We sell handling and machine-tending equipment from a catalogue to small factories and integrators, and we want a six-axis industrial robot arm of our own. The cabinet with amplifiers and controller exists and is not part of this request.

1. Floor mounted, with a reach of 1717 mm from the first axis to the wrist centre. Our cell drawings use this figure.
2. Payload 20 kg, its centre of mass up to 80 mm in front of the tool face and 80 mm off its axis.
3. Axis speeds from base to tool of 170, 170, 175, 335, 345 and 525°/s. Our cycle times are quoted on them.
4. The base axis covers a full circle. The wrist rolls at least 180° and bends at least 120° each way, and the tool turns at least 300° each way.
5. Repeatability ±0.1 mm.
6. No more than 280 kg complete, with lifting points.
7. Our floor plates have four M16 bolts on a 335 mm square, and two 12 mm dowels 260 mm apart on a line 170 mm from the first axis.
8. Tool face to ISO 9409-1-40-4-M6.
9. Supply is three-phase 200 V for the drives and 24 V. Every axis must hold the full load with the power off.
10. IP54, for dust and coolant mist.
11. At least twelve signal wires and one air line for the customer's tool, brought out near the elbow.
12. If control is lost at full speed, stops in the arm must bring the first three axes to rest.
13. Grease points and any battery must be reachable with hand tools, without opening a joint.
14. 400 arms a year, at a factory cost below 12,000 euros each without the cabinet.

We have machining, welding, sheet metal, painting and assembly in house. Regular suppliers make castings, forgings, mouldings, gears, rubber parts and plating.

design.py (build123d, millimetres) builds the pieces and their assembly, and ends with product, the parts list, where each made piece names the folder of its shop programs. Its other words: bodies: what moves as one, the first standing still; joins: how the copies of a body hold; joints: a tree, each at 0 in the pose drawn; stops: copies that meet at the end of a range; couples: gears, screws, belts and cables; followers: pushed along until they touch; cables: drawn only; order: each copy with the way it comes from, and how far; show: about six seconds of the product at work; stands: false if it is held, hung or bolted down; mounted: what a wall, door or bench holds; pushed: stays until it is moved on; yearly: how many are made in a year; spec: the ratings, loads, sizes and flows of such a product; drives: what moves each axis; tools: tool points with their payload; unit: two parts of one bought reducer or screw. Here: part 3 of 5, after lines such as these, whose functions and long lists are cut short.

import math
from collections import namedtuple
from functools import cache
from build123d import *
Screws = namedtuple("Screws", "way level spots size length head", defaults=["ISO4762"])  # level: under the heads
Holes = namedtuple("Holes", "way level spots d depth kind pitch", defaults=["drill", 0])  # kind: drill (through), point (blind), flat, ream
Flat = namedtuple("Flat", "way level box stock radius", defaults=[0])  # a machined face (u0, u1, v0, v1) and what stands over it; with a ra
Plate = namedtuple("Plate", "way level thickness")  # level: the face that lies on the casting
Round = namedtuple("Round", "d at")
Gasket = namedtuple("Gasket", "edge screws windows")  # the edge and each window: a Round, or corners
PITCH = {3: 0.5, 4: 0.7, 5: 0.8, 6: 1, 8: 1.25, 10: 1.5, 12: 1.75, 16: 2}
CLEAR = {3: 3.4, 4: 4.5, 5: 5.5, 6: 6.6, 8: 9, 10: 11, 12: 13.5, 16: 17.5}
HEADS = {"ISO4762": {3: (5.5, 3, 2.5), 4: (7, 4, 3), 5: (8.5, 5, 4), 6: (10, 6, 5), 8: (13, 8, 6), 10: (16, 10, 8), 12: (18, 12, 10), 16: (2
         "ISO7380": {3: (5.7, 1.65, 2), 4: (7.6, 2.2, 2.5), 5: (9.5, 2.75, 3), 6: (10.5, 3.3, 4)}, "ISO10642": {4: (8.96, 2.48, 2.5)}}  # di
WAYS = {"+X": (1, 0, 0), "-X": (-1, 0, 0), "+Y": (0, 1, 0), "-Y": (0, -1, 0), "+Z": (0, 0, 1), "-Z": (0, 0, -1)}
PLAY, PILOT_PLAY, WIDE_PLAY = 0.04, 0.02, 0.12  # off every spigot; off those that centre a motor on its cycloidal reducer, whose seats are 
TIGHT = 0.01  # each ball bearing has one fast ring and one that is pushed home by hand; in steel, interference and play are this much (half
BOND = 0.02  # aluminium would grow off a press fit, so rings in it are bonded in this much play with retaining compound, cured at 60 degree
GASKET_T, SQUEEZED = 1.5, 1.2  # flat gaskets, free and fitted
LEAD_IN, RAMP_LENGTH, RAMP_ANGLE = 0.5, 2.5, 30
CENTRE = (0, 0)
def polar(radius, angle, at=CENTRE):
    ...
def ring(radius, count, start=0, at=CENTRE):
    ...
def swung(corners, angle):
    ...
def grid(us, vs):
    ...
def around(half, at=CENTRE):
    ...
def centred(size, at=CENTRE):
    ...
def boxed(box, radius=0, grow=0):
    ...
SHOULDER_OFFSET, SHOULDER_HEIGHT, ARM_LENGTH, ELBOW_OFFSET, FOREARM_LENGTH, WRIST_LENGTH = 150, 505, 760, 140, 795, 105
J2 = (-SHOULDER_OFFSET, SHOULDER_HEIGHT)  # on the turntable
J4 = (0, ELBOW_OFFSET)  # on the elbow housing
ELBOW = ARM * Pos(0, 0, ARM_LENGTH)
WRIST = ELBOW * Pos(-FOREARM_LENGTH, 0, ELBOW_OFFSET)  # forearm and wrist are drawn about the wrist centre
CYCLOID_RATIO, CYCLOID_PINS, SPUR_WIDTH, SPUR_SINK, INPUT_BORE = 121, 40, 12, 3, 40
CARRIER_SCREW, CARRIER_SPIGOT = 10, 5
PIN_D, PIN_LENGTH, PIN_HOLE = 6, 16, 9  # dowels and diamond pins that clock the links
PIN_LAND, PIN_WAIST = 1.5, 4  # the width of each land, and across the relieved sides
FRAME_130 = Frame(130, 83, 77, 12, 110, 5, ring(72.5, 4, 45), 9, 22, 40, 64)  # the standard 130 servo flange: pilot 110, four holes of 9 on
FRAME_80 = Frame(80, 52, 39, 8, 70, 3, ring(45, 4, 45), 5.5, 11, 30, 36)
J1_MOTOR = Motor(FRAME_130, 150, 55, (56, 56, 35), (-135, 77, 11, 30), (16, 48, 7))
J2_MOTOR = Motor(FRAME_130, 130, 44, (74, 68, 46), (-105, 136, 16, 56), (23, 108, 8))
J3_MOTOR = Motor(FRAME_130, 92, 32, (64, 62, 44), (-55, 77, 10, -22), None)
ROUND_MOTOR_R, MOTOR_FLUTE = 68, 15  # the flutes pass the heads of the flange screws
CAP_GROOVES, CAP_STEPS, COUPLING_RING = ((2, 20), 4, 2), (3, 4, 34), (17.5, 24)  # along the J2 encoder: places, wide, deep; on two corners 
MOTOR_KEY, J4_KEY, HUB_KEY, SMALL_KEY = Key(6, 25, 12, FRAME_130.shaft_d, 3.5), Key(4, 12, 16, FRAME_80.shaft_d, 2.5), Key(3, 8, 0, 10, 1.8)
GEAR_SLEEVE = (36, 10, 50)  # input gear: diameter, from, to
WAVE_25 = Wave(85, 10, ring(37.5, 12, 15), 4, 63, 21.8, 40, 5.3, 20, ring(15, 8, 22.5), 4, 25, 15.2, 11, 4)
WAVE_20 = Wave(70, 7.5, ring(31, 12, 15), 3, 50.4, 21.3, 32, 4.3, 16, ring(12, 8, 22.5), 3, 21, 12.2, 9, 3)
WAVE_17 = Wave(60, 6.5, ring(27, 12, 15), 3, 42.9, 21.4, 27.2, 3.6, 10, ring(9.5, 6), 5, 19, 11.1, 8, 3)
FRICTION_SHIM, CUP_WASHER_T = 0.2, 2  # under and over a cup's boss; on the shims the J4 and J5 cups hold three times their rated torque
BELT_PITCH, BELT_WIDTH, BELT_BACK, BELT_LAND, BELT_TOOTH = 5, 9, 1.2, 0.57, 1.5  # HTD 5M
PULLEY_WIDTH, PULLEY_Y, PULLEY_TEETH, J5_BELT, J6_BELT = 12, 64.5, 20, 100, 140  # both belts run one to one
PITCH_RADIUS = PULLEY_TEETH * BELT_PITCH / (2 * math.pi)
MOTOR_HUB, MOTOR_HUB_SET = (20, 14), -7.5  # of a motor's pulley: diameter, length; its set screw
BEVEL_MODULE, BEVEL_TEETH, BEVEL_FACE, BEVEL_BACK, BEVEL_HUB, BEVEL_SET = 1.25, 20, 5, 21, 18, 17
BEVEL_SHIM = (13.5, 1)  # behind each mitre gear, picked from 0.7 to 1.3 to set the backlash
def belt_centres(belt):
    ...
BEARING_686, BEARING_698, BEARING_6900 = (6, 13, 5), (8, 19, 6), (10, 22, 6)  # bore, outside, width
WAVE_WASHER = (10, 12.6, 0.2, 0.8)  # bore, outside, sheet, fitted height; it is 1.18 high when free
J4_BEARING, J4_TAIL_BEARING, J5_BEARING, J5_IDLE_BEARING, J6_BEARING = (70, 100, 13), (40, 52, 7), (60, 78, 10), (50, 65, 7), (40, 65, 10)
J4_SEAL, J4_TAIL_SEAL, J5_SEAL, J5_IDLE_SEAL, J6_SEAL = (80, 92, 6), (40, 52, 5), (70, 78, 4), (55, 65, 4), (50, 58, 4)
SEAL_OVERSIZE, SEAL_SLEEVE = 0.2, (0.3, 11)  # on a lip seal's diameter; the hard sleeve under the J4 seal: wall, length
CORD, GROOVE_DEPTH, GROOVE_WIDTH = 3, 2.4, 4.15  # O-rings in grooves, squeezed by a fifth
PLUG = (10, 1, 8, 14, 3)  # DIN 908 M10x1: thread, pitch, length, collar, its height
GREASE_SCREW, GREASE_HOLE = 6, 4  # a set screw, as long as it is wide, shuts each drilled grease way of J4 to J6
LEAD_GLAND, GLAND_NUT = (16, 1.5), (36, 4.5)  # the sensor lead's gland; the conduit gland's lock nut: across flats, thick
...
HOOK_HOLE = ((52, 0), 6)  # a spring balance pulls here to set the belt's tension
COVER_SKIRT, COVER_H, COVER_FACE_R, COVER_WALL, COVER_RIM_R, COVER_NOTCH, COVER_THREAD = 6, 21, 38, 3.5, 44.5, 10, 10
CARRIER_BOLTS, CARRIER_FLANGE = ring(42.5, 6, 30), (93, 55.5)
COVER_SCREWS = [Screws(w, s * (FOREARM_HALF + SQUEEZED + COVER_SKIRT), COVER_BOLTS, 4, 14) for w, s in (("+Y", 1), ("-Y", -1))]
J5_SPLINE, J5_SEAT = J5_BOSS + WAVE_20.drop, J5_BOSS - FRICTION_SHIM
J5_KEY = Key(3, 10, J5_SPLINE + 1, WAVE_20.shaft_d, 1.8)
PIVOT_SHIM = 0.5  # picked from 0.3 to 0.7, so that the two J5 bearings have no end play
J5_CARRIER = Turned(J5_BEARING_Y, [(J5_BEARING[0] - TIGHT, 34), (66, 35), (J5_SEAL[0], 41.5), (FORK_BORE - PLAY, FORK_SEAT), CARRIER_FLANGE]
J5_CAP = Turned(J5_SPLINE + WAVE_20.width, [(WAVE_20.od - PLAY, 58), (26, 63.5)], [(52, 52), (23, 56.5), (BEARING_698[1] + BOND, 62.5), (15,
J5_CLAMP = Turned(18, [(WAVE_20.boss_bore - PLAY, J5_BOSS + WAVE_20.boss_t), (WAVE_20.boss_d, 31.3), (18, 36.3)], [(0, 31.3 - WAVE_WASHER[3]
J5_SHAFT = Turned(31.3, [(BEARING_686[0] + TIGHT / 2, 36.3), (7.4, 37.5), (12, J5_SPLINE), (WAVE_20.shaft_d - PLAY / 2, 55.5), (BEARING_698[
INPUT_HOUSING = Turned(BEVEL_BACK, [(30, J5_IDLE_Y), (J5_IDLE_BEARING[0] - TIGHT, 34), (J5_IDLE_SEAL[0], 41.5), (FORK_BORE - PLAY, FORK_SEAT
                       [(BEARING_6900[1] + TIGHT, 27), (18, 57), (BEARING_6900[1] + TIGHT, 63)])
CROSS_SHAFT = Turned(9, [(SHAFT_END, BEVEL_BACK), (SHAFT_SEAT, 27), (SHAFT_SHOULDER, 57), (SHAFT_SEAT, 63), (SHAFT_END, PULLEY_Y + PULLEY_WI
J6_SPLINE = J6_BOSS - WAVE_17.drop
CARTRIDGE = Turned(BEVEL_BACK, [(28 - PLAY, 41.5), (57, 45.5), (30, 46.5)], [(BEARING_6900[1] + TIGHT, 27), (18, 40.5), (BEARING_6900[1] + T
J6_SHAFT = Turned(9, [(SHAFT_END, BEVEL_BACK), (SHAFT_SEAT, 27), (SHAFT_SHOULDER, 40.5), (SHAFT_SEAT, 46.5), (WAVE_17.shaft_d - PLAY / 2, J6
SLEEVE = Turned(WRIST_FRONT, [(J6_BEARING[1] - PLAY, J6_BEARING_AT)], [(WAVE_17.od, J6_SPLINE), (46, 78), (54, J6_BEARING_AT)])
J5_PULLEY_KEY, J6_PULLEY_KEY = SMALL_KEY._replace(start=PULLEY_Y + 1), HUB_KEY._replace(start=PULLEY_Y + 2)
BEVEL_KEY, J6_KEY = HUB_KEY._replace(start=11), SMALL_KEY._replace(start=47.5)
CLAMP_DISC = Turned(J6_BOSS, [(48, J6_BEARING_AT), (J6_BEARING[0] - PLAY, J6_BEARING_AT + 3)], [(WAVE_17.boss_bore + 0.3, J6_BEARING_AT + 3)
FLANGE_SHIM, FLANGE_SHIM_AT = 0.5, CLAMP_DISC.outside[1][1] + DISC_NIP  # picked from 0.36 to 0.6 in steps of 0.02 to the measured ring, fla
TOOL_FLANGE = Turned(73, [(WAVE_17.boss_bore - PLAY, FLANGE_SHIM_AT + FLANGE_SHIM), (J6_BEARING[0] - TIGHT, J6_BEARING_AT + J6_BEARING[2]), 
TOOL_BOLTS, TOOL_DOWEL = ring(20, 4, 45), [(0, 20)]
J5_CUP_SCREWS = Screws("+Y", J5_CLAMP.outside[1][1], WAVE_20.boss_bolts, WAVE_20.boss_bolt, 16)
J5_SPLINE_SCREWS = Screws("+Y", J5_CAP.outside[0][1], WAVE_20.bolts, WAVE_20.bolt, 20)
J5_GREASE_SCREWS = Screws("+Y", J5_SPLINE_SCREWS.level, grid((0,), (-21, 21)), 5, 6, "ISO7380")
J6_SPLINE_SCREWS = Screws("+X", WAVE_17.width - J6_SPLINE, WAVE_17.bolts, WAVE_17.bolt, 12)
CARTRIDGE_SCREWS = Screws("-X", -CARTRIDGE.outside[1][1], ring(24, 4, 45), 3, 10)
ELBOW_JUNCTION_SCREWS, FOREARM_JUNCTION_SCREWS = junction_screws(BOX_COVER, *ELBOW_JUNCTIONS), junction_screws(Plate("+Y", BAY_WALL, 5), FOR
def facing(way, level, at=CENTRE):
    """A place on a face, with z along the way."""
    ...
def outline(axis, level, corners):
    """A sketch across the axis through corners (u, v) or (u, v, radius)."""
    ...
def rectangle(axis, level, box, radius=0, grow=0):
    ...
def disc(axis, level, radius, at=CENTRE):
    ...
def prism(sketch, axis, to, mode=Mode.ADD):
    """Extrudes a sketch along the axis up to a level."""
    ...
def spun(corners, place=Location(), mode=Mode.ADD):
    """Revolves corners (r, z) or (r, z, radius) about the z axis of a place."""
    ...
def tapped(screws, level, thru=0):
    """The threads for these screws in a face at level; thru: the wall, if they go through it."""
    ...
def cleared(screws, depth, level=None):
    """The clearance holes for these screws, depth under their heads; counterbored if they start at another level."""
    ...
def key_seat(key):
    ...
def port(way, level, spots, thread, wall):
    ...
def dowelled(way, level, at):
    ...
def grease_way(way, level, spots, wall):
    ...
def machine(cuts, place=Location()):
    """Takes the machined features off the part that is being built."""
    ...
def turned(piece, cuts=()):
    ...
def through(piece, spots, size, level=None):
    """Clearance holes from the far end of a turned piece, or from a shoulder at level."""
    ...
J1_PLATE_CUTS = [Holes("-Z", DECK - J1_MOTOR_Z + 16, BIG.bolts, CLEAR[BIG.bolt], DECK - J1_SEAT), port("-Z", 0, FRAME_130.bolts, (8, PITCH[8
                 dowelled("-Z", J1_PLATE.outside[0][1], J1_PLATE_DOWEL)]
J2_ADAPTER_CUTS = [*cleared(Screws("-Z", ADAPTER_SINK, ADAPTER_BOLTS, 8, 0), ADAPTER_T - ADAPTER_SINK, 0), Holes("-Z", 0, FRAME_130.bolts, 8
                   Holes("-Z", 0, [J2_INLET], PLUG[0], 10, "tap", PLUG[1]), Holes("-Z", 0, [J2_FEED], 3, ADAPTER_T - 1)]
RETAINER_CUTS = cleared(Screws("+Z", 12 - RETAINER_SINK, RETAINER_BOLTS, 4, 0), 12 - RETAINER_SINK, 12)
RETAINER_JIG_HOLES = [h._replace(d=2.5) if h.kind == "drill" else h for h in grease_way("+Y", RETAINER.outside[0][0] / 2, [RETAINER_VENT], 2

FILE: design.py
J4_SHAFT_CUTS = [Holes("-Z", J4_SHAFT.start, SHAFT_BOLTS, CLEAR[6], J4_SHAFT.outside[1][1] - J4_SHAFT.start), dowelled("-Z", J4_SHAFT.start, SHAFT_DOWEL),
                 tapped(Screws("+Z", J4_CUP_SCREWS.level - J4_BEARING_X, WAVE_25.boss_bolts, 4, J4_CUP_SCREWS.length), J4_SHAFT.outside[3][1]),
                 Flat("-Y", -8, (-SHAFT_WINDOW[0] / 2, SHAFT_WINDOW[0] / 2, *SHAFT_WINDOW[1:]), 14, 9)]
GEAR_CASE_CUTS = [Holes("+Z", 25, GEAR_CASE_BOLTS, CLEAR[5], 25), tapped(Screws("+Z", J4_SPLINE_SCREWS.level - BULKHEAD_X[1], WAVE_25.bolts, 4, J4_SPLINE_SCREWS.length), GEAR_CASE.inside[2][1])]
J4_MOTOR_PLATE_CUTS = [Holes("-Z", 0, [(u, -v) for u, v in GEAR_CASE_BOLTS], CLEAR[5], 12), tapped(Screws("-Z", -FRAME_80.flange_t, FRAME_80.bolts, 5, J4_MOTOR_SCREWS.length), 0)]
J4_PLATE_JIG_HOLES = grease_way("+X", J4_MOTOR_PLATE.outside[0][0] / 2, J4_PORTS, 45)  # inlet and vent, behind the elbow's side cover
CARRIER_HOLES = Holes("+Z", CARRIER_FLANGE[1], CARRIER_BOLTS, CLEAR[4], CARRIER_FLANGE[1] - FORK_SEAT)
J5_CARRIER_CUTS = [CARRIER_HOLES, tapped(J5_SPLINE_SCREWS._replace(way="+Z"), J5_SPLINE)]
J5_CAP_CUTS = [through(J5_CAP, WAVE_20.bolts, WAVE_20.bolt, J5_SPLINE_SCREWS.level), tapped(J5_GREASE_SCREWS._replace(way="+Z"), J5_GREASE_SCREWS.level, 6)]
J5_CLAMP_CUTS = [Holes("+Z", J5_CUP_SCREWS.level, WAVE_20.boss_bolts, CLEAR[3], J5_CUP_SCREWS.level - J5_CLAMP.outside[0][1])]
PULLEY_SET = PULLEY_Y + PULLEY_WIDTH / 2
J5_SHAFT_CUTS = [key_seat(J5_KEY), key_seat(J5_PULLEY_KEY)]
CROSS_SHAFT_CUTS = [key_seat(BEVEL_KEY), key_seat(J6_PULLEY_KEY)]
J6_SHAFT_CUTS = [key_seat(BEVEL_KEY), key_seat(J6_KEY)]
CARTRIDGE_CUTS = [Holes("+Z", CARTRIDGE.outside[1][1], CARTRIDGE_SCREWS.spots, CLEAR[3], CARTRIDGE.outside[1][1] - CARTRIDGE.outside[0][1])]
SLEEVE_CUTS = [tapped(J6_SPLINE_SCREWS._replace(way="-Z", level=-J6_SPLINE_SCREWS.level), J6_SPLINE)]
CLAMP_DISC_CUTS = [through(CLAMP_DISC, WAVE_17.boss_bolts, WAVE_17.boss_bolt)]
TOOL_FLANGE_CUTS = [Holes("+Z", WRIST_LENGTH, TOOL_BOLTS, 6, 8, "tap", PITCH[6]), Holes("+Z", WRIST_LENGTH, TOOL_DOWEL, 6, 8, "ream"),
                    port("+Z", TOOL_FLANGE.inside[0][1], WAVE_17.boss_bolts, (5, PITCH[5]), TOOL_FLANGE.inside[0][1] - TOOL_FLANGE.outside[0][1])]


def make_j1_motor_plate():
    return turned(J1_PLATE, J1_PLATE_CUTS)


def make_j2_motor_adapter():
    return turned(J2_ADAPTER, J2_ADAPTER_CUTS)


def make_j4_bearing_retainer():
    return turned(RETAINER, RETAINER_CUTS + RETAINER_JIG_HOLES)


def make_j4_shaft():
    return turned(J4_SHAFT, J4_SHAFT_CUTS)


def make_lead_spool():
    return turned(SPOOL)


def make_j4_gear_case():
    return turned(GEAR_CASE, GEAR_CASE_CUTS)


def make_j4_motor_plate():
    return turned(J4_MOTOR_PLATE, J4_MOTOR_PLATE_CUTS + J4_PLATE_JIG_HOLES)


def make_j5_gear_carrier():
    return turned(J5_CARRIER, J5_CARRIER_CUTS)


def make_j5_bearing_cap():
    return turned(J5_CAP, J5_CAP_CUTS)


def make_j5_cup_clamp():
    return turned(J5_CLAMP, J5_CLAMP_CUTS)


def make_j5_input_shaft():
    return turned(J5_SHAFT, J5_SHAFT_CUTS)


def make_j6_input_housing():
    return turned(INPUT_HOUSING, [CARRIER_HOLES])


def make_j6_cross_shaft():
    return turned(CROSS_SHAFT, CROSS_SHAFT_CUTS)


def make_j6_bearing_cartridge():
    return turned(CARTRIDGE, CARTRIDGE_CUTS)


def make_j6_input_shaft():
    return turned(J6_SHAFT, J6_SHAFT_CUTS)


def make_j6_bearing_sleeve():
    return turned(SLEEVE, SLEEVE_CUTS)


def make_j6_clamp_disc():
    return turned(CLAMP_DISC, CLAMP_DISC_CUTS)


def make_tool_flange():
    return turned(TOOL_FLANGE, TOOL_FLANGE_CUTS)


# ================================================================ sheet pieces, drawn flat on z = 0 with the spots of the face that they close
def plate(sketch, thickness, holes=(), threads=(), windows=()):
    with BuildPart() as part:
        extrude(sketch, amount=thickness, dir=(0, 0, 1))
        for window in windows:
            extrude(window, amount=thickness, dir=(0, 0, 1), mode=Mode.SUBTRACT)
        for spots, d in [*holes, *[(spots, thread[0]) for spots, thread in threads]]:
            with Locations(*spots):
                Hole(d / 2)
    return part.part


def passing(*screws):
    return [(s.spots, CLEAR[s.size]) for s in screws]


def holding(*screws):
    return [(s.spots, (s.size, PITCH[s.size])) for s in screws]


CONNECTOR_PLATE_THREADS = [*holding(MAIN_SOCKET_SCREWS, BASE_EARTH_SCREWS[0]), (STANDOFFS, (3, PITCH[3])), ([BASE_SOCKET], SOCKET), ([BASE_UNION, GREASE_UNION], UNION)]
BOX_COVER_THREADS = [*holding(COVER_EARTH_SCREWS), ([ELBOW_GLAND], GLAND), ([ELBOW_SOCKET], SOCKET), ([ELBOW_UNION], UNION)]
DRUM_COVER_THREADS = [([LEAD_AT], LEAD_ELBOW)]
MOTOR_PLATE_THREADS = [(FRAME_80.bolts, (5, PITCH[5]))]
J3_CAP = (-J3_MOTOR.cap[0] / 2, J3_MOTOR.cap[0] / 2, -J3_MOTOR.cap[1] / 2, J3_MOTOR.cap[1] / 2)


def make_rim_ring():  # a labyrinth round the top of the drum
    return plate(disc("Z", 0, RIM_SEAT_R - 0.5), RIM_RING[1], [([CENTRE], 2 * RIM_RING[0]), *passing(RIM_SCREWS, STRIKER_SCREWS)])


def make_connector_plate():
    return plate(rectangle("Z", 0, BOX_FACE, BOX_FACE_R), CONNECTOR_PLATE.thickness, passing(CONNECTOR_PLATE_SCREWS), CONNECTOR_PLATE_THREADS,
                 [rectangle("Z", 0, centred(s.cutout, s.at), 2) for s in SOCKETS])


def make_turntable_side_plate():
    return plate(outline("Z", 0, SIDE_PLATE_EDGE), SIDE_PLATE.thickness, passing(SIDE_PLATE_SCREWS))


def make_arm_cable_cover():
    return plate(rectangle("Z", 0, ARM_COVER_BOX, 4), ARM_COVER.thickness, passing(ARM_COVER_SCREWS))


def make_elbow_drum_cover():
    return plate(disc("Z", 0, DRUM_COVER_R), DRUM_COVER.thickness, passing(DRUM_COVER_SCREWS), DRUM_COVER_THREADS, [rectangle("Z", 0, J3_CAP, 3, 0.5)])


def make_elbow_rear_cover():
    return plate(disc("Z", 0, BARREL_R, J4), REAR_COVER.thickness, passing(REAR_COVER_SCREWS))


def make_elbow_side_cover():
    return plate(rectangle("Z", 0, CHEEK_COVER_BOX, 5), CHEEK_COVER.thickness, passing(CHEEK_COVER_SCREWS))


def make_cable_box_cover():
    return plate(outline("Z", 0, BOX_COVER_EDGE), BOX_COVER.thickness, passing(BOX_COVER_SCREWS, ELBOW_JUNCTION_SCREWS), BOX_COVER_THREADS)


def make_wrist_motor_plate():  # slides on its slots to tension the belt
    long, high, thickness = MOTOR_PLATE
    slots = [rectangle("Z", 0, (u - MOTOR_PLATE_SLIDE / 2, u + MOTOR_PLATE_SLIDE / 2, v, v), CLEAR[4] / 2, CLEAR[4] / 2) for u, v in MOTOR_PLATE_HOLES]
    return plate(rectangle("Z", 0, (-long / 2, long / 2, -high / 2, high / 2), 8), thickness, [([CENTRE], FRAME_80.pilot_d + 0.3), (HOOK_HOLE[:1], HOOK_HOLE[1])], MOTOR_PLATE_THREADS, slots)


def make_flange_shim():
    return plate(disc("Z", 0, J6_BEARING[0] / 2 - LEAD_IN), FLANGE_SHIM, [([CENTRE], WAVE_17.boss_bore + 0.3), (WAVE_17.boss_bolts, CLEAR[WAVE_17.boss_bolt])])


def cup_washer(wave):
    return plate(disc("Z", 0, wave.boss_d / 2 + 1), CUP_WASHER_T, [([CENTRE], wave.boss_bore + 0.3), (wave.boss_bolts, CLEAR[wave.boss_bolt])])


def make_j4_cup_washer():
    return cup_washer(WAVE_25)


def make_j6_cup_washer():
    return cup_washer(WAVE_17)


def make_pivot_shim():
    return plate(disc("Z", 0, CARRIER_FLANGE[0] / 2), PIVOT_SHIM, [([CENTRE], FORK_BORE + 0.4), (CARRIER_BOLTS, CLEAR[4])])


DOG_FLANK = [(DOG_WIDTH / 2, DOG_WIDTH / 2, DOG_WIDTH / 2), (-DOG_PROP - 2, DOG_WIDTH / 2, 12), (-DOG_LENGTH, DOG_NOSE / 2, DOG_NOSE / 2)]
DOG_EDGE, DOG_HOLE = [*DOG_FLANK, *[(x, -y, r) for x, y, r in DOG_FLANK[::-1]]], Holes("+Z", DOG_T, [CENTRE], PIVOT_SCREW[0] + 0.25, DOG_T)


def make_j1_stop_dog():
    return plate(outline("Z", 0, DOG_EDGE), DOG_T, [(DOG_HOLE.spots, DOG_HOLE.d)])


def glide_tongue(long):
    """An end of the chain shelf, lying along y."""
    return outline("Z", 0, [(CHAIN_R[0], 0), (CHAIN_R[1], 0), (CHAIN_R[1], long, GLIDE_RAMP[2]), (CHAIN_R[0], long, GLIDE_RAMP[2])])


def make_chain_shelf():
    (angle, long, _), section, bend = GLIDE_RAMP, rectangle("Y", 0, (*CHAIN_R, 0, GLIDE_T)), Axis((0, 0, -GLIDE_BEND), (-1, 0, 0))
    with BuildPart() as ramp:
        revolve(section, bend, angle)
        extrude(glide_tongue(long).rotate(bend, angle), amount=GLIDE_T, dir=(0, *polar(1, 90 - angle)))
    with BuildPart() as shelf:
        revolve(section, Axis.Z, GLIDE_HALF)
        add(ramp.part.moved(Rot(0, 0, GLIDE_HALF)))
        mirror(about=Plane.XZ)
        with Locations(*[(*at, GLIDE_T) for at in GLIDE_SCREWS.spots]):
            CounterSinkHole(CLEAR[GLIDE_SCREWS.size] / 2, GLIDE_SINK / 2, counter_sink_angle=90)
    return shelf.part


def make_sensor_hood():
    t, r, top, foot = HOOD_T, HOOD_BEND, HOOD_TOP, BOX_TOP
    y, toe, (front, back) = HOOD_HALF, HOOD_HALF + HOOD_FOOT, HOOD_X
    inner = [(y - t, top - t, r), (y - t, foot, r + t), (toe, foot)]
    outer = [(toe, foot + t), (y, foot + t, r), (y, top, r + t)]
    with BuildPart() as hood:
        prism(outline("X", HOOD_SIDE_X[0], inner + outer + [(-c[0], *c[1:]) for c in (inner + outer)[::-1]]), "X", HOOD_SIDE_X[1])
        prism(outline("Y", t + r - y, [(front, top - HOOD_LIP), (front, top, r + t), (back, top, r + t), (back, HOOD_BACK), (back - t, HOOD_BACK), (back - t, top - t, r),
                                       (front + t, top - t, r), (front + t, top - HOOD_LIP)]), "Y", y - t - r)
        machine([*cleared(HOOD_SCREWS, t), Holes("-X", front, [(0, SENSOR_Z)], SENSOR_D + 0.5, t), Holes("+Z", top, *HOOD_HOLES, t)])
    return hood.part


def make_battery_board():  # joins two battery plugs through diodes and feeds the six encoders through a fuse
    return plate(rectangle("Z", 0, (-BOARD[0] / 2, BOARD[0] / 2, -BOARD[1] / 2, BOARD[1] / 2)), BOARD[2], [(BOARD_HOLES, 3.2)])


# ================================================================ gaskets
GASKET_HOLE = 0.2  # over the screws' size
CONNECTOR_GASKET = Gasket(boxed(BOX_FACE, BOX_FACE_R), CONNECTOR_PLATE_SCREWS, [boxed(BOX_MOUTH, BOX_MOUTH_R)])
DRUM_GASKET = Gasket(Round(2 * DRUM_COVER_R, CENTRE), DRUM_COVER_SCREWS, [boxed(J3_CAP, 3), Round(21, LEAD_AT)])  # it also closes round the J3 encoder
REAR_GASKET = Gasket(Round(2 * BARREL_R, J4), REAR_COVER_SCREWS, [Round(2 * REAR_MOUTH_R, J4)])
CHEEK_GASKET = Gasket(boxed(CHEEK_COVER_BOX, 5), CHEEK_COVER_SCREWS, [boxed(CHEEK_WINDOW, 8)])
BOX_WINDOW = [(-185, 110, 4), (-160, 110, 2), (-152, 96.5, 4), (-128, 96.5, 4), (-117, 116, 4), (-128, 136, 4), (-147, 136, 0), (-147, 173, 2), (-185, 173, 2)]
BOX_GASKET = Gasket(BOX_COVER_EDGE, BOX_COVER_SCREWS, [BOX_WINDOW, Round(SOCKET[0] + 1, ELBOW_SOCKET), Round(UNION[0] + 1, ELBOW_UNION)])
SIDE_GASKET = Gasket(boxed((0, FOREARM_SPAN, 0, 0), FOREARM_R - 0.5, FOREARM_R), COVER_SCREWS[0], [boxed((0, FOREARM_SPAN, 0, 0), COVER_RIM_R + 0.5, COVER_RIM_R + 1)])


def gasket(g):
    edge, *windows = [disc("Z", 0, s.d / 2, s.at) if isinstance(s, Round) else outline("Z", 0, s) for s in (g.edge, *g.windows)]
    return plate(edge, GASKET_T, [(g.screws.spots, g.screws.size + GASKET_HOLE)], windows=windows)


def make_connector_gasket():
    return gasket(CONNECTOR_GASKET)


def make_elbow_drum_gasket():
    return gasket(DRUM_GASKET)


def make_elbow_rear_gasket():
    return gasket(REAR_GASKET)


def make_elbow_side_gasket():
    return gasket(CHEEK_GASKET)


def make_cable_box_gasket():
    return gasket(BOX_GASKET)


def make_side_cover_gasket():
    return gasket(SIDE_GASKET)


# ================================================================ bought parts
def hexagon(level, flats):
    return outline("Z", level, ring(flats / math.sqrt(3), 6))


@cache
def make_screw(size, length, head):
    d, high, key = HEADS[head][size]
    crown = [(d / 2, 0.9 * high), (0.44 * d, high)] if head == "ISO4762" else [(d / 2, 0.15 * high), (0.45 * d, 0.4 * high), (0.34 * d, 0.78 * high), (0.62 * key, high)]
    neck, top = (-high, 0) if head == "ISO10642" else (0, high)
    with BuildPart() as screw:
        spun([(0, -length), (0.4 * size, -length), (size / 2, 0.1 * size - length), (size / 2, neck), (d / 2, 0), *crown * (top > 0), (0, top)])
        prism(hexagon(top - 0.55 * high, key), "Z", top, Mode.SUBTRACT)
    return screw.part


@cache
def make_set_screw(size, length):
    with BuildPart() as screw:
        spun([(0, -length), (0.35 * size, -length), (size / 2, 0.15 * size - length), (size / 2, 0), (0, 0)])
        prism(hexagon(-0.45 * length, size / 2), "Z", 0, Mode.SUBTRACT)
    return screw.part


def revolved(corners, *cuts):
    with BuildPart() as part:
        spun(corners)
        machine(cuts)
    return part.part


@cache
def make_inner_ring(bearing, rolling=""):
    """rolling: "ball" or "roller" draws the rolling row as a ridge."""
    d, od, b = bearing
    r, h = (d + (0.46 if rolling else 0.32) * (od - d)) / 2, (od - d) / 7
    ridge = [(r, b / 2 - h), (r + h, b / 2, *[0.8 * h] * (rolling == "ball")), (r, b / 2 + h)] if rolling else []
    return revolved([(d / 2, 0), (r, 0), *ridge, (r, b), (d / 2, b)])


@cache
def make_outer_ring(bearing, rolling=""):
    d, od, b = bearing
    r, h = (d + (0.46 if rolling else 0.32) * (od - d)) / 2 + 0.1, (od - d) / 7
    track = [(r, b / 2 + h), (r + h, b / 2, *[0.8 * h] * (rolling == "ball")), (r, b / 2 - h)] if rolling else []
    return revolved([(r, 0), (od / 2 - 0.3, 0), (od / 2, 0.3), (od / 2, b - 0.3), (od / 2 - 0.3, b), (r, b), *track])


def make_lip_seal(seal):
    r, out, b = seal[0] / 2, (seal[1] + SEAL_OVERSIZE) / 2, seal[2]
    return revolved([(out, 0), (out, b), (r + 0.8, b), (r, 0.3 * b), (r, 0.15 * b), (r + 1.2, 0.15 * b), (r + 1.8, b - 1.2), (out - 1.2, b - 1.2), (out - 1.2, 0)])


def tube(bore, outside, length):
    return revolved([(bore / 2, 0), (outside / 2, 0), (outside / 2, length), (bore / 2, length)])


def make_seal_sleeve():
    return tube(J4_SEAL[0] - 2 * SEAL_SLEEVE[0] - 2 * TIGHT, J4_SEAL[0], SEAL_SLEEVE[1])


def make_felt_ring():
    return tube(2 * FELT[0], 2 * FELT[1], FELT[2])


def make_wave_washer():
    bore, outside, sheet, high = WAVE_WASHER
    rims = [Edge.make_spline([(*polar(d / 2, a), (high - sheet) / 2 * (1 + math.cos(math.radians(3 * a)))) for a in range(0, 360, 10)], periodic=True) for d in (bore, outside)]
    with BuildPart() as washer:
        extrude(Face.make_surface_from_curves(*rims), amount=sheet, dir=(0, 0, 1))
    return washer.part


def make_friction_shim(wave):
    return plate(disc("Z", 0, wave.boss_d / 2), FRICTION_SHIM, [([CENTRE], wave.boss_bore + 0.2), (wave.boss_bolts, CLEAR[wave.boss_bolt])])


@cache
def make_o_ring(bore, cord=CORD):
    with BuildPart() as o_ring:
        Torus((bore + cord) / 2, cord / 2)
    return o_ring.part


@cache
def make_screw_plug():
    d, _, length, collar, high = PLUG
    with BuildPart() as plug:
        spun([(0, -length), (d / 2, -length), (d / 2, 0), (collar / 2, 0), (collar / 2, high), (0, high)])
        prism(hexagon(high - 5, 5), "Z", high, Mode.SUBTRACT)
    return plug.part


def motor_section(motor, level):
    frame = motor.frame
    cut = frame.chamfer * math.sqrt(2) - frame.side / 2
    corners = [(a * u, a * v) for a in (1, -1) for u, v in ((frame.side / 2, -cut), (frame.side / 2, cut), (cut, frame.side / 2), (-cut, frame.side / 2))]
    with BuildSketch(Plane.XY.offset(level)) as section:
        add(disc("Z", 0, ROUND_MOTOR_R) if motor is J1_MOTOR else outline("Z", 0, corners))
        if frame is FRAME_130:
            with Locations(*frame.bolts):
                Circle(MOTOR_FLUTE / 2, mode=Mode.SUBTRACT)
    return section.sketch.face()


def rotor_steps(motor):
    """Diameter and lower end of shaft, journal, magnets, journal, brake disc, journal and code disc."""
    frame, back = motor.frame, -motor.stator - motor.brake
    journal = frame.shaft_d + 3
    return [(frame.shaft_d, frame.pilot_h), (journal, -frame.flange_t - 6), (frame.rotor_d, 10 - motor.stator), (journal, -motor.stator - 6), (0.68 * frame.side, -motor.stator - 10),
            (journal, back - 5), (0.7 * motor.cap[1], back - 8)]


def rotor_profile(motor, gap):
    corners, z = [(0, motor.frame.shaft_l)], motor.frame.shaft_l
    for k, (d, to) in enumerate(rotor_steps(motor)):
        wide = k in (2, 4, 6)
        more = gap * (1 if wide else -1)
        corners += [(d / 2 + gap * (5 if wide else 0.5), z + more * (k > 0)), (d / 2 + gap * (5 if wide else 0.5), to - more)]
        z = to
    return corners + [(0, corners[-1][1])]


@cache
def make_motor_stator(motor):
    frame, (z, out, r, drop) = motor.frame, motor.power
    with BuildPart() as stator:
        prism(rectangle("Z", -frame.flange_t, around(frame.side / 2)), "Z", 0)
        prism(disc("Z", -frame.flange_t, frame.corner), "Z", 0, Mode.INTERSECT)
        pilot = (frame.pilot_d - (PILOT_PLAY if frame is FRAME_130 else PLAY)) / 2
        spun([(0, 0), (pilot, 0), (pilot, frame.pilot_h - 1), (pilot - 1, frame.pilot_h), (0, frame.pilot_h)])
        prism(motor_section(motor, -motor.stator), "Z", -frame.flange_t)
        machine([Holes("+Z", 0, frame.bolts, frame.hole, frame.flange_t)])
        spun(rotor_profile(motor, 0.1), mode=Mode.SUBTRACT)
        for z0 in (-frame.flange_t - 6, 10 - motor.stator):  # room round the ends of the windings
            spun([(frame.shaft_d, z0 - 4), (0.42 * frame.side, z0 - 4, 2), (0.42 * frame.side, z0 + 4, 2), (frame.shaft_d, z0 + 4)], mode=Mode.SUBTRACT)
        if drop:  # angled power plug
            knee, side = out - r - 1, math.copysign(r + 1, drop)
            prism(disc("X", frame.side / 2 - 3, r - 1, (0, z)), "X", knee)
            revolve(disc("X", knee, r - 1, (0, z)), Axis((knee, side, z), (0, 0, side)), 90)
            prism(disc("Y", side, r, (out, z)), "Y", drop)
        if motor is J2_MOTOR:
            prism(disc("Y", drop - COUPLING_RING[1], COUPLING_RING[0], (out, z)), "Y", drop)
    return stator.part


@cache
def make_motor_brake(motor):
    back, (z, out, r, drop) = -motor.stator - motor.brake, motor.power
    with BuildPart() as brake:
        prism(motor_section(motor, back) if drop else disc("Z", back, 33), "Z", -motor.stator)
        if not drop:
            prism(disc("X", 30, r, (0, z)), "X", out)
        spun(rotor_profile(motor, 0.1), mode=Mode.SUBTRACT)
    return brake.part


@cache
def make_motor_encoder(motor):
    back, (wide, high, long) = -motor.stator - motor.brake, motor.cap
    with BuildPart() as encoder:
        prism(rectangle("Z", back - long, (-wide / 2, wide / 2, -high / 2, high / 2), 3), "Z", back)
        if motor.encoder:
            prism(disc("X", wide / 2 - 1, motor.encoder[2], (0, back - motor.encoder[0])), "X", motor.encoder[1])
        if motor is J2_MOTOR:
            places, groove, deep = CAP_GROOVES
            for x in places:
                prism(rectangle("Z", back - long, centred((groove, 2 * deep), (x, -high / 2))), "Z", back - deep, Mode.SUBTRACT)
        if motor is J3_MOTOR:
            count, size, run = CAP_STEPS
            for k, s in grid(range(count), (-1, 1)):
                prism(rectangle("Z", back - long, centred((2 * size * (k + 1), 2 * size * (count - k)), (-wide / 2, s * high / 2))), "Z", back - long + run, Mode.SUBTRACT)
        spun(rotor_profile(motor, 0.1), mode=Mode.SUBTRACT)
    return encoder.part


def keyway(key, start, end):
    """Cuts the way for a key through the hub that is being built."""
    prism(rectangle("Z", start, (0, key_seat(key).level + key.width + 0.3, -key.width / 2, key.width / 2)), "Z", end, Mode.SUBTRACT)


GEAR_SCREWS = Screws("+Z", FRAME_130.shaft_l + 6, [CENTRE], 5, 16)

@cache
def make_motor_rotor(motor):
    frame = motor.frame
    with BuildPart() as rotor:
        spun(rotor_profile(motor, 0))
        if frame is FRAME_130:
            machine([key_seat(MOTOR_KEY), tapped(GEAR_SCREWS, frame.shaft_l)])
        else:
            machine([key_seat(J4_KEY)])
    return rotor.part


@cache
def make_key(key):
    seat = key_seat(key)
    with BuildPart() as part:
        prism(rectangle("X", seat.level, seat.box, seat.radius), "X", seat.level + key.width)
    return part.part


def make_input_gear(unit, output):
    """output: how far the reducer's output face is from the motor. The teeth at its tip aren't drawn."""
    d, start, end = GEAR_SLEEVE
    shaft, tip, r = FRAME_130.shaft_d / 2 + 0.01, output - SPUR_SINK, unit.pinion_d / 2 - 0.1
    with BuildPart() as gear:
        spun([(shaft, start), (d / 2, start), (d / 2, end), (r, end + 6), (r, tip), (4.6, tip), (4.6, GEAR_SCREWS.level), (2.75, GEAR_SCREWS.level), (2.75, FRAME_130.shaft_l), (shaft, FRAME_130.shaft_l)])
        keyway(MOTOR_KEY, start, FRAME_130.shaft_l)
    return gear.part


def cycloid_race(unit, gap):
    """The carrier's outside, upward: two angular bearings and, between them, the room for the two cycloid discs."""
    r, low, high = unit.out_d / 2 + gap, -unit.back + 9, unit.body_h - 10
    return [(r, low - 5 - gap), (r + 4.5, low), (r, low + 5 + gap), (r, 2 - gap), (r + 4.8 + 32 * gap, 2 - gap), (r + 4.8 + 32 * gap, 26 + gap), (r, 26 + gap), (r, high - 5 - gap), (r + 4.5, high), (r, high + 5 + gap)]


@cache
def make_cycloid_case(unit):
    bore, pilot, root = unit.out_d / 2 + 0.1, (unit.pilot_d - PILOT_PLAY) / 2, unit.pilot_d / 2 - GROOVE_DEPTH
    with BuildPart() as case:
        spun([(bore, -unit.back), *cycloid_race(unit, 0.1), (bore, unit.body_h), (unit.body_d / 2, unit.body_h), (unit.body_d / 2, unit.flange_t), (unit.flange_d / 2, unit.flange_t), (unit.flange_d / 2, 0), (pilot, 0),
              (pilot, -4), (root, -4), (root, -4 - GROOVE_WIDTH), (pilot, -4 - GROOVE_WIDTH), (pilot, 1 - unit.back), (pilot - 1, -unit.back)])
        with Locations((0, 0, 14)), PolarLocations(bore + 8, CYCLOID_PINS):
            Cylinder(3, 25)
        machine([Holes("+Z", unit.flange_t, unit.bolts, CLEAR[unit.bolt], unit.flange_t)])
    return case.part


def carrier_threads(unit):
    return Holes("+Z", unit.out_h, unit.carrier, CARRIER_SCREW, 21, "tap", PITCH[CARRIER_SCREW])


@cache
def make_cycloid_carrier(unit):
    r, top, gear = (unit.out_d - PLAY) / 2, unit.out_h, unit.crank_r - unit.pinion_d / 2
    with BuildPart() as carrier:
        spun([(INPUT_BORE / 2, -unit.back), (r, -unit.back), *cycloid_race(unit, -PLAY / 2), (r, top - GROOVE_DEPTH), (r - 3.8, top - GROOVE_DEPTH), (r - 3.8, top), (INPUT_BORE / 2, top)])
        for z, phase in ((8, 0), (20, 180)):  # the lobes of the two discs
            with Locations((0, 0, z)), PolarLocations(r + 6.5, CYCLOID_PINS - 1, phase):
                Cylinder(4.5, 12.2, mode=Mode.SUBTRACT)
        for z in (1.5, 13.5, 25.5):
            spun([(r - 14, z), (r + 9, z), (r + 9, z + 1), (r - 14, z + 1)], mode=Mode.SUBTRACT)
        for at in [polar(unit.crank_r, a) for a in unit.cranks]:  # spur gears on the crankshafts
            prism(disc("Z", top - SPUR_SINK - SPUR_WIDTH - 1, gear + 1, at), "Z", top, Mode.SUBTRACT)
            prism(disc("Z", top - SPUR_SINK - SPUR_WIDTH, gear, at), "Z", top - SPUR_SINK)
            prism(disc("Z", top - 20, 7, at), "Z", top - 1)
        machine([carrier_threads(unit), dowelled("+Z", top, unit.dowel)])
    return carrier.part


def make_circular_spline(wave):
    r = wave.cup_d / 2 + 0.15
    return revolved([(r, 0), (wave.od / 2 - 0.5, 0), (wave.od / 2 - 0.01, 0.5), (wave.od / 2 - 0.01, wave.width), (r, wave.width)], Holes("+Z", wave.width, wave.bolts, CLEAR[wave.bolt], wave.width))


def make_flexspline(wave):
    r, low, boss, bore = wave.cup_d / 2, -wave.drop, wave.boss_d / 2, wave.boss_bore / 2
    return revolved([(bore, low), (boss, low), (boss, low + 0.3), (r, low + 0.3, 2.6), (r, wave.width), (r - 0.7, wave.width), (r - 0.7, low + 1, 1.9), (boss + 0.3, low + 1), (boss + 0.3, low + wave.boss_t), (bore, low + wave.boss_t)],
                    Holes("+Z", low + wave.boss_t, wave.boss_bolts, CLEAR[wave.boss_bolt], wave.boss_t))


def set_hole(radius, z, size, bore, way="-X"):
    return Holes(way, sum(WAYS[way]) * (radius + 0.5), [(0, z)], size, radius + 1.5 - bore / 2, "thru", PITCH[size])


def wave_set_holes(wave):
    return [set_hole(wave.hub_d / 2, (wave.width + wave.hub_top) / 2, wave.set_screw, wave.shaft_d, way) for way in ("-X", "+Y")]


def make_wave_generator(wave, key, boss=0):
    """boss: the diameter of a collar, 1 high, that bears on a bearing's inner ring."""
    r, bore, w, hub = wave.cup_d / 2 - 0.8, wave.shaft_d / 2, wave.width, wave.hub_d / 2
    collar = [(boss / 2, wave.hub_top), (boss / 2, wave.hub_top + 1), (bore, wave.hub_top + 1)] if boss else [(bore, wave.hub_top)]
    with BuildPart() as generator:
        spun([(bore, 0), (r, 0), (r, w - 0.3), (r - 1.5, w - 0.3), (r - 1.5, w - 2), (r - 4.5, w - 2), (r - 4.5, w - 0.3), (hub, w - 0.3), (hub, wave.hub_top), *collar])
        machine(wave_set_holes(wave))
        keyway(key, 0, wave.hub_top + 1)
    return generator.part


def pulley_set_hole(key):
    radius, z = (MOTOR_HUB[0] / 2, MOTOR_HUB_SET) if key is J4_KEY else (PITCH_RADIUS - BELT_LAND, PULLEY_WIDTH / 2)
    return set_hole(radius, z, 4, key.shaft_d)


@cache
def make_pulley(key, collar):
    """collar: diameter and reach of the end that stands on a shoulder. A motor's pulley has a hub, and no outer flange, so that the belt slides on."""
    r, motor = PITCH_RADIUS - BELT_LAND, key is J4_KEY
    with BuildPart() as pulley:
        prism(disc("Z", 1, r), "Z", PULLEY_WIDTH)
        with Locations((0, 0, PULLEY_WIDTH / 2)), PolarLocations(r - 0.5, PULLEY_TEETH):
            Cylinder(1.7, PULLEY_WIDTH, mode=Mode.SUBTRACT)
        for z in (0,) if motor else (0, PULLEY_WIDTH - 1):
            prism(disc("Z", z, r + 2.5), "Z", z + 1)
        for d, reach in (collar, MOTOR_HUB) if motor else (collar,):
            prism(disc("Z", -reach, d / 2), "Z", 0)
        Hole(key.shaft_d / 2)
        keyway(key, -collar[1], PULLEY_WIDTH)
        machine([pulley_set_hole(key)])
    return pulley.part


def make_belt(belt):
    """Round the driven pulley at the origin and the motor's pulley on the x axis."""
    span, r, first = belt_centres(belt), PITCH_RADIUS, PITCH_RADIUS * math.pi / 2

    def along(s, out):
        s = (s + belt * BELT_PITCH / 2) % (belt * BELT_PITCH) - belt * BELT_PITCH / 2
        straight = min(max(abs(s) - first, 0), span)
        angle = math.pi - (abs(s) - straight) / r
        return straight + (r + out) * math.cos(angle), math.copysign((r + out) * math.sin(angle), s), 0

    tooth = [(-BELT_TOOTH, 0), (-BELT_TOOTH / 2, 1.8), (BELT_TOOTH / 2, 1.8), (BELT_TOOTH, 0)]
    inside = Wire.make_polygon([along(k * BELT_PITCH + u, -BELT_LAND - deep) for k in range(belt) for u, deep in tooth])
    back = rectangle("Z", 0, (0, span, 0, 0), r + BELT_BACK, r + BELT_BACK).outer_wire()
    with BuildPart() as part:
        extrude(Face(back, [inside]), amount=BELT_WIDTH, dir=(0, 0, 1))
    return part.part


BEVEL_SET_HOLE = set_hole(BEVEL_HUB / 2, BEVEL_SET, 4, BEARING_6900[0])


@cache
def make_mitre_gear():
    """The apex of its pitch cone is the origin."""
    r, bore, rise = BEVEL_MODULE * BEVEL_TEETH / 2, BEARING_6900[0] / 2, BEVEL_MODULE / math.sqrt(2)
    toe = 1 - BEVEL_FACE / (r * math.sqrt(2))
    flank = [(0.835, 6), (0.93, 5.2), (1, 4.2), (1.075, 3), (1.155, 1.6)]  # radius over height, half the tooth in degrees

    def teeth(z):
        return outline("Z", z, [polar(z * k, 360 * n / BEVEL_TEETH + s * half) for n in range(BEVEL_TEETH) for s in (-1, 1) for k, half in flank[::-s]])

    with BuildPart() as gear:
        loft([teeth(0.6 * r), teeth(1.15 * r)], ruled=True)
        spun([(bore, toe * (r + 1.4 * rise)), (toe * (r - 1.4 * rise), toe * (r + 1.4 * rise)), (toe * (r + 2 * rise), toe * (r - 2 * rise)), (r + 2 * rise, r - 2 * rise), (r - 1.5 * rise, r + 1.5 * rise),
              (bore, r + 1.5 * rise)], mode=Mode.INTERSECT)
        spun([(bore, r), (BEVEL_HUB / 2, r), (BEVEL_HUB / 2, BEVEL_BACK - BEVEL_SHIM[1]), (bore, BEVEL_BACK - BEVEL_SHIM[1])])
        keyway(BEVEL_KEY, 0, BEVEL_BACK)
        machine([BEVEL_SET_HOLE])
    return gear.part


def make_gear_shim():
    return tube(BEARING_6900[0] + 0.1, *BEVEL_SHIM)


def make_dowel():
    r = PIN_D / 2
    return revolved([(0, 0), (r - 0.6, 0), (r, 0.6), (r, PIN_LENGTH - 0.6), (r - 0.6, PIN_LENGTH), (0, PIN_LENGTH)])


def make_diamond_pin():
    """Its shank, below z = 0, is set in the casting with retaining compound, which keeps it from turning; the lands of its head look along y."""
    shank, head, half, tip = (PIN_D - BOND) / 2, (PIN_D - PLAY) / 2, PIN_LENGTH / 2, 0.6
    with BuildPart() as pin:
        spun([(0, 0), (head, 0), (head, half - 2 * tip), (head - tip, half), (0, half)])
        flank = [(PIN_LAND / 2, -head), (PIN_WAIST / 2, 0), (PIN_LAND / 2, head)]
        prism(outline("Z", 0, flank + [(-x, -y) for x, y in flank]), "Z", half, Mode.INTERSECT)
        spun([(0, -half), (shank - tip, -half), (shank, tip - half), (shank, -tip), (shank - tip, 0), (0, 0)])
    return pin.part


def make_eye_bolt():
    d, length, collar, high, outer, inner = EYE
    with BuildPart() as eye:
        spun([(0, -length), (d / 2, -length), (d / 2, 0), (collar / 2, 0), (collar / 2, high / 2), (collar / 4, high), (0, high)])
        with Locations((0, 0, outer / 2 + 0.5)):
            Torus((outer + inner) / 4, (outer - inner) / 4, rotation=(90, 0, 0))
    return eye.part


def make_stop_pad():
    wide, high, thick, steel, _ = STOP_PAD
    with BuildPart() as pad:
        prism(rectangle("Z", 0, centred((wide, high)), 8), "Z", thick)
        fillet(pad.edges().group_by(Axis.Z)[-1], 2)
        machine(cleared(Screws("+Z", steel, PAD_HOLES, 6, 0), steel, thick))
    return pad.part


def make_buffer(buffer):
    d, high, stud, length = buffer
    return revolved([(0, -length), (stud / 2, -length), (stud / 2, 0), (d / 2, 0), (d / 2, high, 3), (0, high)])


def make_pivot_screw():
    (shoulder, long, size, length), (d, high, key) = PIVOT_SCREW, PIVOT_HEAD
    r = (shoulder - PLAY) / 2
    with BuildPart() as screw:
        spun([(0, -length), (size / 2, -length), (size / 2, 0), (r, 0), (r, long), (d / 2, long), (d / 2, long + high, 1), (0, long + high)])
        prism(hexagon(long + high / 2, key), "Z", long + high, Mode.SUBTRACT)
    return screw.part


def fitting(thread, under, flats, steps, bore):
    """A part that screws into a wall: its thread, a hexagon 6 high and round steps (diameter, up to z)."""
    with BuildPart() as part:
        prism(disc("Z", -under, thread[0] / 2), "Z", 0)
        prism(hexagon(0, flats), "Z", 6)
        for d, to in steps:
            prism(disc("Z", 5, d / 2), "Z", to)
        machine(bore)
    return part.part


def conduit_socket(way, level, at):
    """Its rib sits in a groove of the conduit."""
    return [Holes(way, level - sum(WAYS[way]) * start, [at], d, depth) for start, d, depth in ((0, CONDUIT_D, 7), (7, CONDUIT_D - 4, 2), (9, CONDUIT_D, GLAND_SOCKET - 13))]


def make_conduit_gland():
    mouth = (0, GLAND_BEND + 6)
    with BuildPart() as gland:
        add(fitting(GLAND, 10, 41, [], []))
        revolve(disc("Z", 6, 17.5), Axis((GLAND_BEND, 0, 6), (0, 1, 0)), 90)
        prism(disc("X", GLAND_BEND, 23, mouth), "X", GLAND_BEND + GLAND_SOCKET)
        revolve(disc("Z", 6, 13.5), Axis((GLAND_BEND, 0, 6), (0, 1, 0)), 90, mode=Mode.SUBTRACT)
        machine([Holes("+Z", 6, [CENTRE], 27, 6), *[Holes("+Z", 0, [at], HARNESS[name][3], 10) for name, at in GLAND_WAYS.items()], Holes("+X", GLAND_BEND + 4, [mouth], 27, 4),
                 *conduit_socket("+X", GLAND_BEND + GLAND_SOCKET, mouth)])
    return gland.part


def make_harness_grommet():  # split; it grips the harness where it rises through the turntable
    top = DECK + DECK_T
    with BuildPart() as grommet:
        prism(rectangle("Z", top - 4, HARNESS_HOLE, 10.5, 0.5), "Z", top + 1)
        prism(rectangle("Z", top, (HARNESS_HOLE[0], HARNESS_HOLE[1] - 1.5, HARNESS_HOLE[2] - 4, HARNESS_HOLE[3] + 4), 12), "Z", top + 7)
        machine([Holes("+Z", top + 7, [at], d, DECK_T) for _, _, at, d in HARNESS.values()])
    return grommet.part


def make_lead_grommet():  # split; it grips the wrist leads in the window of the J4 shaft
    wide, start, end = SHAFT_WINDOW
    window, shaft = (-wide / 2, wide / 2, start, end), J4_SHAFT.outside[2][0] / 2
    outside = shaft + GROMMET_LIP
    with BuildPart() as grommet:
        prism(rectangle("Y", 0, window, 9 + GROMMET_LIP, GROMMET_LIP), "Y", -outside)
        prism(disc("Z", 0, shaft), "Z", end + 5, Mode.SUBTRACT)
        prism(rectangle("Y", 0, window, 9.3, 0.3), "Y", -outside)
        spun(boxed((shaft - 3, outside, 0, end + 5)), mode=Mode.INTERSECT)
        machine([Holes("-Y", -outside, [(LEAD_OFFSET, z)], d, outside) for z, d in WRIST_LEADS], Rot(0, 0, -LEAD_SLANT))
    return grommet.part


def make_lead_clamp():  # split
    seat, top = LEAD_CLAMP_Y
    with BuildPart() as clamp:
        prism(rectangle("Y", seat, LEAD_CLAMP, 3), "Y", top)
        machine([*cleared(LEAD_CLAMP_SCREWS, top - seat), *[Holes("+Y", top, [(x, LEAD_CLAMP_Z)], d, top - seat) for x, (_, d) in zip(LEAD_CLAMP_X, WRIST_LEADS)]])
    return clamp.part


def foot(angle):
    """Holds the part that is being built to the floor of the drum."""
    prism(outline("Z", FLOOR_T, swung(boxed((FOOT_R[0], CHAIN_R[0] + 1, -FOOT_HALF, FOOT_HALF), 2), angle)), "Z", CLAMP_SCREWS.level)
    machine([Holes("+Z", CLAMP_SCREWS.level, swung(FOOT_BOLTS, angle), CLEAR[5], FOOT_H)])


def make_harness_clamp():  # split
    with BuildPart() as clamp:
        prism(rectangle("Z", FLOOR_T, (*CHAIN_R, -CLAMP_T / 2, CLAMP_T / 2)), "Z", FLOOR_T + CHAIN_H)
        foot(0)
        machine([Holes("+Y", CLAMP_T / 2, [(radius, FLOOR_T + LAYERS[layer])], d, CLAMP_T) for radius, layer, _, d in HARNESS.values()])
    return clamp.part


def chain_run(level, start, end):
    """Links on a level between two angles: side plates, and a cross bar over and under each."""
    box = (*CHAIN_R, level, level + CHAIN_H)
    with BuildPart(mode=Mode.PRIVATE) as run:
        revolve((rectangle("Y", 0, box) - rectangle("Y", 0, box, 0, -CHAIN_WALL)).moved(Rot(0, 0, start)), Axis.Z, end - start)
        for angle in range(start + CHAIN_LINK, end - CHAIN_LINK, CHAIN_LINK):
            prism(outline("Z", level - 1, swung(boxed((CHAIN_R[0] + 3, CHAIN_R[1] - 3, -7, 7)), angle)), "Z", level + CHAIN_H + 1, Mode.SUBTRACT)
    return run.part


# The chain is drawn in two parts that stay with base and turntable
def make_chain_lower_run():
    middle, radius, parting = sum(CHAIN_Z) / 2, (CHAIN_Z[1] - CHAIN_Z[0]) / 2, CHAIN_Z[1] - CHAIN_H - 0.5
    with BuildPart() as chain:
        for by, mode in ((0, Mode.ADD), (CHAIN_WALL, Mode.SUBTRACT)):
            with BuildPart(mode=Mode.PRIVATE) as bend:
                prism(disc("X", 100, radius - by, (0, middle)) - disc("X", 100, radius - CHAIN_H + by, (0, middle)), "X", DRUM_R)
                spun(boxed((CHAIN_R[0] + by, CHAIN_R[1] - by, 0, parting + by)), mode=Mode.INTERSECT)
                split(bisect_by=Plane.XZ)
            add(bend.part.moved(Rot(0, 0, LOOP_TURN)), mode=mode)
        add(chain_run(CHAIN_Z[0], LOOP_TURN, CHAIN_FIXED))
        foot(CHAIN_FOOT)
    return chain.part


CHAIN_THREADS = tapped(CHAIN_SCREWS, DECK)


def make_chain_upper_run():
    with BuildPart() as chain:
        add(chain_run(CHAIN_Z[1] - CHAIN_H, LOOP_TURN, CHAIN_MOVING))
        prism(outline("Z", CHAIN_Z[1] - 1, swung(boxed((CHAIN_R[0] + 4, CHAIN_R[1] - 4, -8, 8), 2), CHAIN_MOVING - 5)), "Z", DECK)
        machine([CHAIN_THREADS])
    return chain.part


def make_gland_nut():
    return plate(hexagon(0, GLAND_NUT[0]), GLAND_NUT[1], [([CENTRE], GLAND[0])])


def make_lead_gland():
    with BuildPart() as gland:
        spun([(0, -8), (LEAD_GLAND[0] / 2, -8), (LEAD_GLAND[0] / 2, 5.5), (10.5, 5.5), (10.5, 17), (7.5, 23), (0, 23)])
        prism(hexagon(0, 20), "Z", 3.5)
        Hole(2)
    return gland.part


def make_ring_terminal(size):
    d, thick, sleeve, start, end = size
    with BuildPart() as terminal:
        prism(rectangle("Z", 0, (0, start + 3, -2.5, 2.5)), "Z", thick)
        prism(disc("Z", 0, d / 2), "Z", thick)
        prism(disc("X", start, sleeve / 2, (0, sleeve / 2 + 0.1)), "X", end)
        Hole(5.3 / 2)
    return terminal.part


def make_sealing_washer():
    return tube(*SEALING_WASHER)


def make_earth_washer():
    bore, outside, thick = EARTH_WASHER
    with BuildPart() as washer:
        add(tube(*EARTH_WASHER))
        with PolarLocations(outside / 2, 12):
            Box(2, 1, 3 * thick, mode=Mode.SUBTRACT)
    return washer.part


def make_grease_fitting():
    return fitting(PLUG, 13, 12, [(11, 12)], [Holes("+Z", 12, [CENTRE], 6, 25)])


def make_grease_union():  # with its blanking plug
    return fitting(UNION, 16, 17, [(13, 14), (8, 22)], [Holes("-Z", -16, [CENTRE], 6, 24)])


def make_user_socket():  # with its dust cap
    return fitting(SOCKET, 10, 27, [(26, 14), (33, 38)], [])


def make_air_union():
    return fitting(UNION, 16, 17, [(13, 14), (10, 17)], [Holes("+Z", 17, [CENTRE], 6.5, 33)])


def make_lead_elbow():
    with BuildPart() as elbow:
        prism(disc("Z", -8, LEAD_ELBOW[0] / 2), "Z", 0)
        prism(hexagon(0, 14), "Z", 4)
        prism(disc("Z", 3, 5), "Z", 12)
        prism(disc("Y", -14, 7.5, (0, 12)), "Y", 22)
    return elbow.part


def make_socket(socket, pins):
    """pins: diameter, spacings, counts and middle of each field. Its lever is drawn shut and fast."""
    wide, long = socket.flange[0], socket.cutout[1]
    cheek, grip = long / 2 + 3.3, (socket.side * LEVER_GRIP[0], LEVER_GRIP[1])
    with BuildPart() as housing:
        prism(rectangle("Z", 0, centred(socket.flange), 4), "Z", 4)
        prism(rectangle("Z", 4, centred((wide, long + 6)), 5), "Z", SOCKET_HEIGHT)
        prism(rectangle("Z", -12, centred(socket.cutout), 2, -0.5), "Z", 0)
        prism(rectangle("Z", 10, centred((wide - 8, long - 2)), 3), "Z", SOCKET_HEIGHT, Mode.SUBTRACT)
        for d, spacings, counts, middle in pins:
            with Locations((0, middle, 15)), GridLocations(*spacings, *counts):
                Cylinder(d / 2, 10)
        for s in (-1, 1):
            prism(outline("Y", s * cheek, [(socket.side * u, *rest) for u, *rest in SOCKET_LEVER]), "Y", s * (cheek + LEVER_T))
            prism(disc("Y", s * (cheek - 1), 3, LEVER_PIVOT), "Y", s * cheek)
        prism(disc("Y", -cheek, 3.5, grip), "Y", cheek)
        machine([Holes("+Z", 4, socket.holes, CLEAR[4], 4)])
    return housing.part


def make_main_socket():
    return make_socket(MAIN_SOCKET, [(4, (7.5, 14.7), (4, 3), -7.3), (1.6, (4.8, 8.4), (6, 2), 22), (1.6, (4.8, 1), (5, 1), 22), (4, (1, 1), (1, 1), 35)])


def make_signal_socket():
    return make_socket(SIGNAL_SOCKET, [(1.6, (4.8, 6.5), (6, 7), 0)])


def make_socket_gasket(socket):
    return plate(rectangle("Z", 0, centred(socket.flange), 4), GASKET_T, [(socket.holes, 4 + GASKET_HOLE)], windows=[rectangle("Z", 0, centred(socket.cutout), 2)])


JUNCTION_THREADS = Holes("-Z", 0, grid((-JUNCTION[3] / 2, JUNCTION[3] / 2), (0,)), 4, 10, "tap", PITCH[4])


def make_junction():
    long, wide, high, _ = JUNCTION
    with BuildPart() as block:
        prism(rectangle("Z", 0, (-long / 2, long / 2, -wide / 2, wide / 2), 1.5), "Z", high - 8)
        prism(rectangle("Z", high - 8, (-long / 2, long / 2, -wide / 2, wide / 2), 1, -1), "Z", high)
        machine([JUNCTION_THREADS])
    return block.part


def make_battery():
    with BuildPart() as battery:
        prism(disc("X", -CELL[1] / 2, CELL[0] / 2, (0, HOLDER[2] + CELL[0] / 2)), "X", CELL[1] / 2)
    return battery.part


def make_battery_holder():
    (long, wide, floor, span), (d, length) = HOLDER, CELL
    with BuildPart() as holder:
        prism(rectangle("Z", 0, (-span / 2 - 4, span / 2 + 4, -wide / 2, wide / 2), 3), "Z", floor)
        prism(rectangle("Z", floor, (-long / 2, long / 2, -wide / 2, wide / 2)), "Z", floor + 0.8 * d)
        prism(outline("X", -length / 2, [(-d / 2, floor, d / 2), (d / 2, floor, d / 2), (d / 2, floor + d), (-d / 2, floor + d)]), "X", length / 2, Mode.SUBTRACT)
        machine([Holes("+Z", floor, grid((-span / 2, span / 2), (0,)), CLEAR[3], floor)])
    return holder.part


STANDOFF_THREAD = Holes("+Z", STANDOFF[1], [CENTRE], 3, STANDOFF[2], "tap", PITCH[3])


def make_standoff():
    with BuildPart() as standoff:
        prism(disc("Z", -CONNECTOR_PLATE.thickness, STANDOFF_THREAD.d / 2), "Z", 0)
        prism(hexagon(0, STANDOFF[0]), "Z", STANDOFF[1])
        machine([STANDOFF_THREAD])
    return standoff.part


def make_saddle():  # split; it holds a conduit's end toward +y, and grips and seals the lines behind it
    wide, long, high = SADDLE
    with BuildPart() as saddle:
        prism(outline("Y", -long / 2, [(-wide / 2, 0), (wide / 2, 0), (wide / 2, high, 6), (-wide / 2, high, 6)]), "Y", long / 2)
        machine([*conduit_socket("+Y", long / 2, (0, high / 2)), *cleared(Screws("+Z", SADDLE_SEAT, grid((-SADDLE_SPAN / 2, SADDLE_SPAN / 2), (0,)), 5, 0), SADDLE_SEAT, high),
                 *[Holes("-Y", -long / 2, [(y, high / 2 - x)], HARNESS[name][3], long - GLAND_SOCKET + 5) for name, (x, y) in GLAND_WAYS.items()]])
    return saddle.part


def make_sensor():
    return revolved([(0, 0), (SENSOR_D / 2, 0), (SENSOR_D / 2, SENSOR_X[1] - SENSOR_X[0]), (0, SENSOR_X[1] - SENSOR_X[0])])


def make_lock_nut():
    return plate(hexagon(0, 17), 4, [([CENTRE], SENSOR_D)])


# ================================================================ places
def lying(sheet):
    """The place of a flat piece on its face."""
    back = sheet.way in ("+Y", "-X", "-Z")
    return facing({"X": "+X", "Y": "-Y", "Z": "+Z"}[sheet.way[-1]], sheet.level + back * sum(WAYS[sheet.way]) * sheet.thickness)


def under(sheet):
    """The place of the gasket under a cover; it is drawn at its free thickness."""
    return lying(Plate(sheet.way, sheet.level - sum(WAYS[sheet.way]) * GASKET_T, GASKET_T))


def on(sheet, *spots, frame=Location()):
    return [frame * facing(sheet.way, sheet.level + sum(WAYS[sheet.way]) * sheet.thickness, at) for at in spots]


def along_j4(way, x):
    return ELBOW * facing(way, x, J4)


def beside(way, distance=0, x=0):
    """On the J5 axis, or parallel to it."""
    return WRIST * facing(way, sum(WAYS[way]) * distance, (x, 0))


def ahead(distance=0):
    return WRIST * facing("-X", -distance)


def set_on(shaft, d, z, way="-X"):
    """A set screw, 5 long, whose tip is on a shaft. It holds a hub endwise; the key, which looks along the shaft's x, drives it."""
    return shaft * facing(way, sum(WAYS[way]) * (d / 2 + 5), (0, z))


def plugged(frame, holes):
    return [frame * facing(h.way, h.level, at) for h in holes if h.d == GREASE_SCREW for at in h.spots]


HOME = Location()
J1_MOTOR_AT, J1_REDUCER_AT = facing("-Z", J1_MOTOR_Z), facing("-Z", J1_SEAT)
J2_MOTOR_AT, J2_REDUCER_AT = facing("+Y", J2_MOTOR_Y, J2), facing("+Y", J2_SEAT, J2)
J3_MOTOR_AT, J3_REDUCER_AT = ELBOW * facing("+Y", J3_MOTOR_Y), ELBOW * facing("+Y", J3_SEAT)
J4_MOTOR_AT = along_j4("-X", J4_MOTOR_X)
J4_CASE_AT = J4_MOTOR_AT * Rot(0, 0, 90)
WRIST_MOTORS_AT = [beside("+Y", BAY_FLOOR, J5_MOTOR_X), beside("-Y", BAY_FLOOR, J6_MOTOR_X)]
J6_SHAFT_AT = ahead() * Rot(0, 0, 180 / BEVEL_TEETH)
J4_WAVE_AT, J5_WAVE_AT = along_j4("+X", J4_SPLINE_X), beside("+Y", J5_SPLINE)
J6_WAVE_AT = J6_SHAFT_AT * facing("-Z", J6_SPLINE)
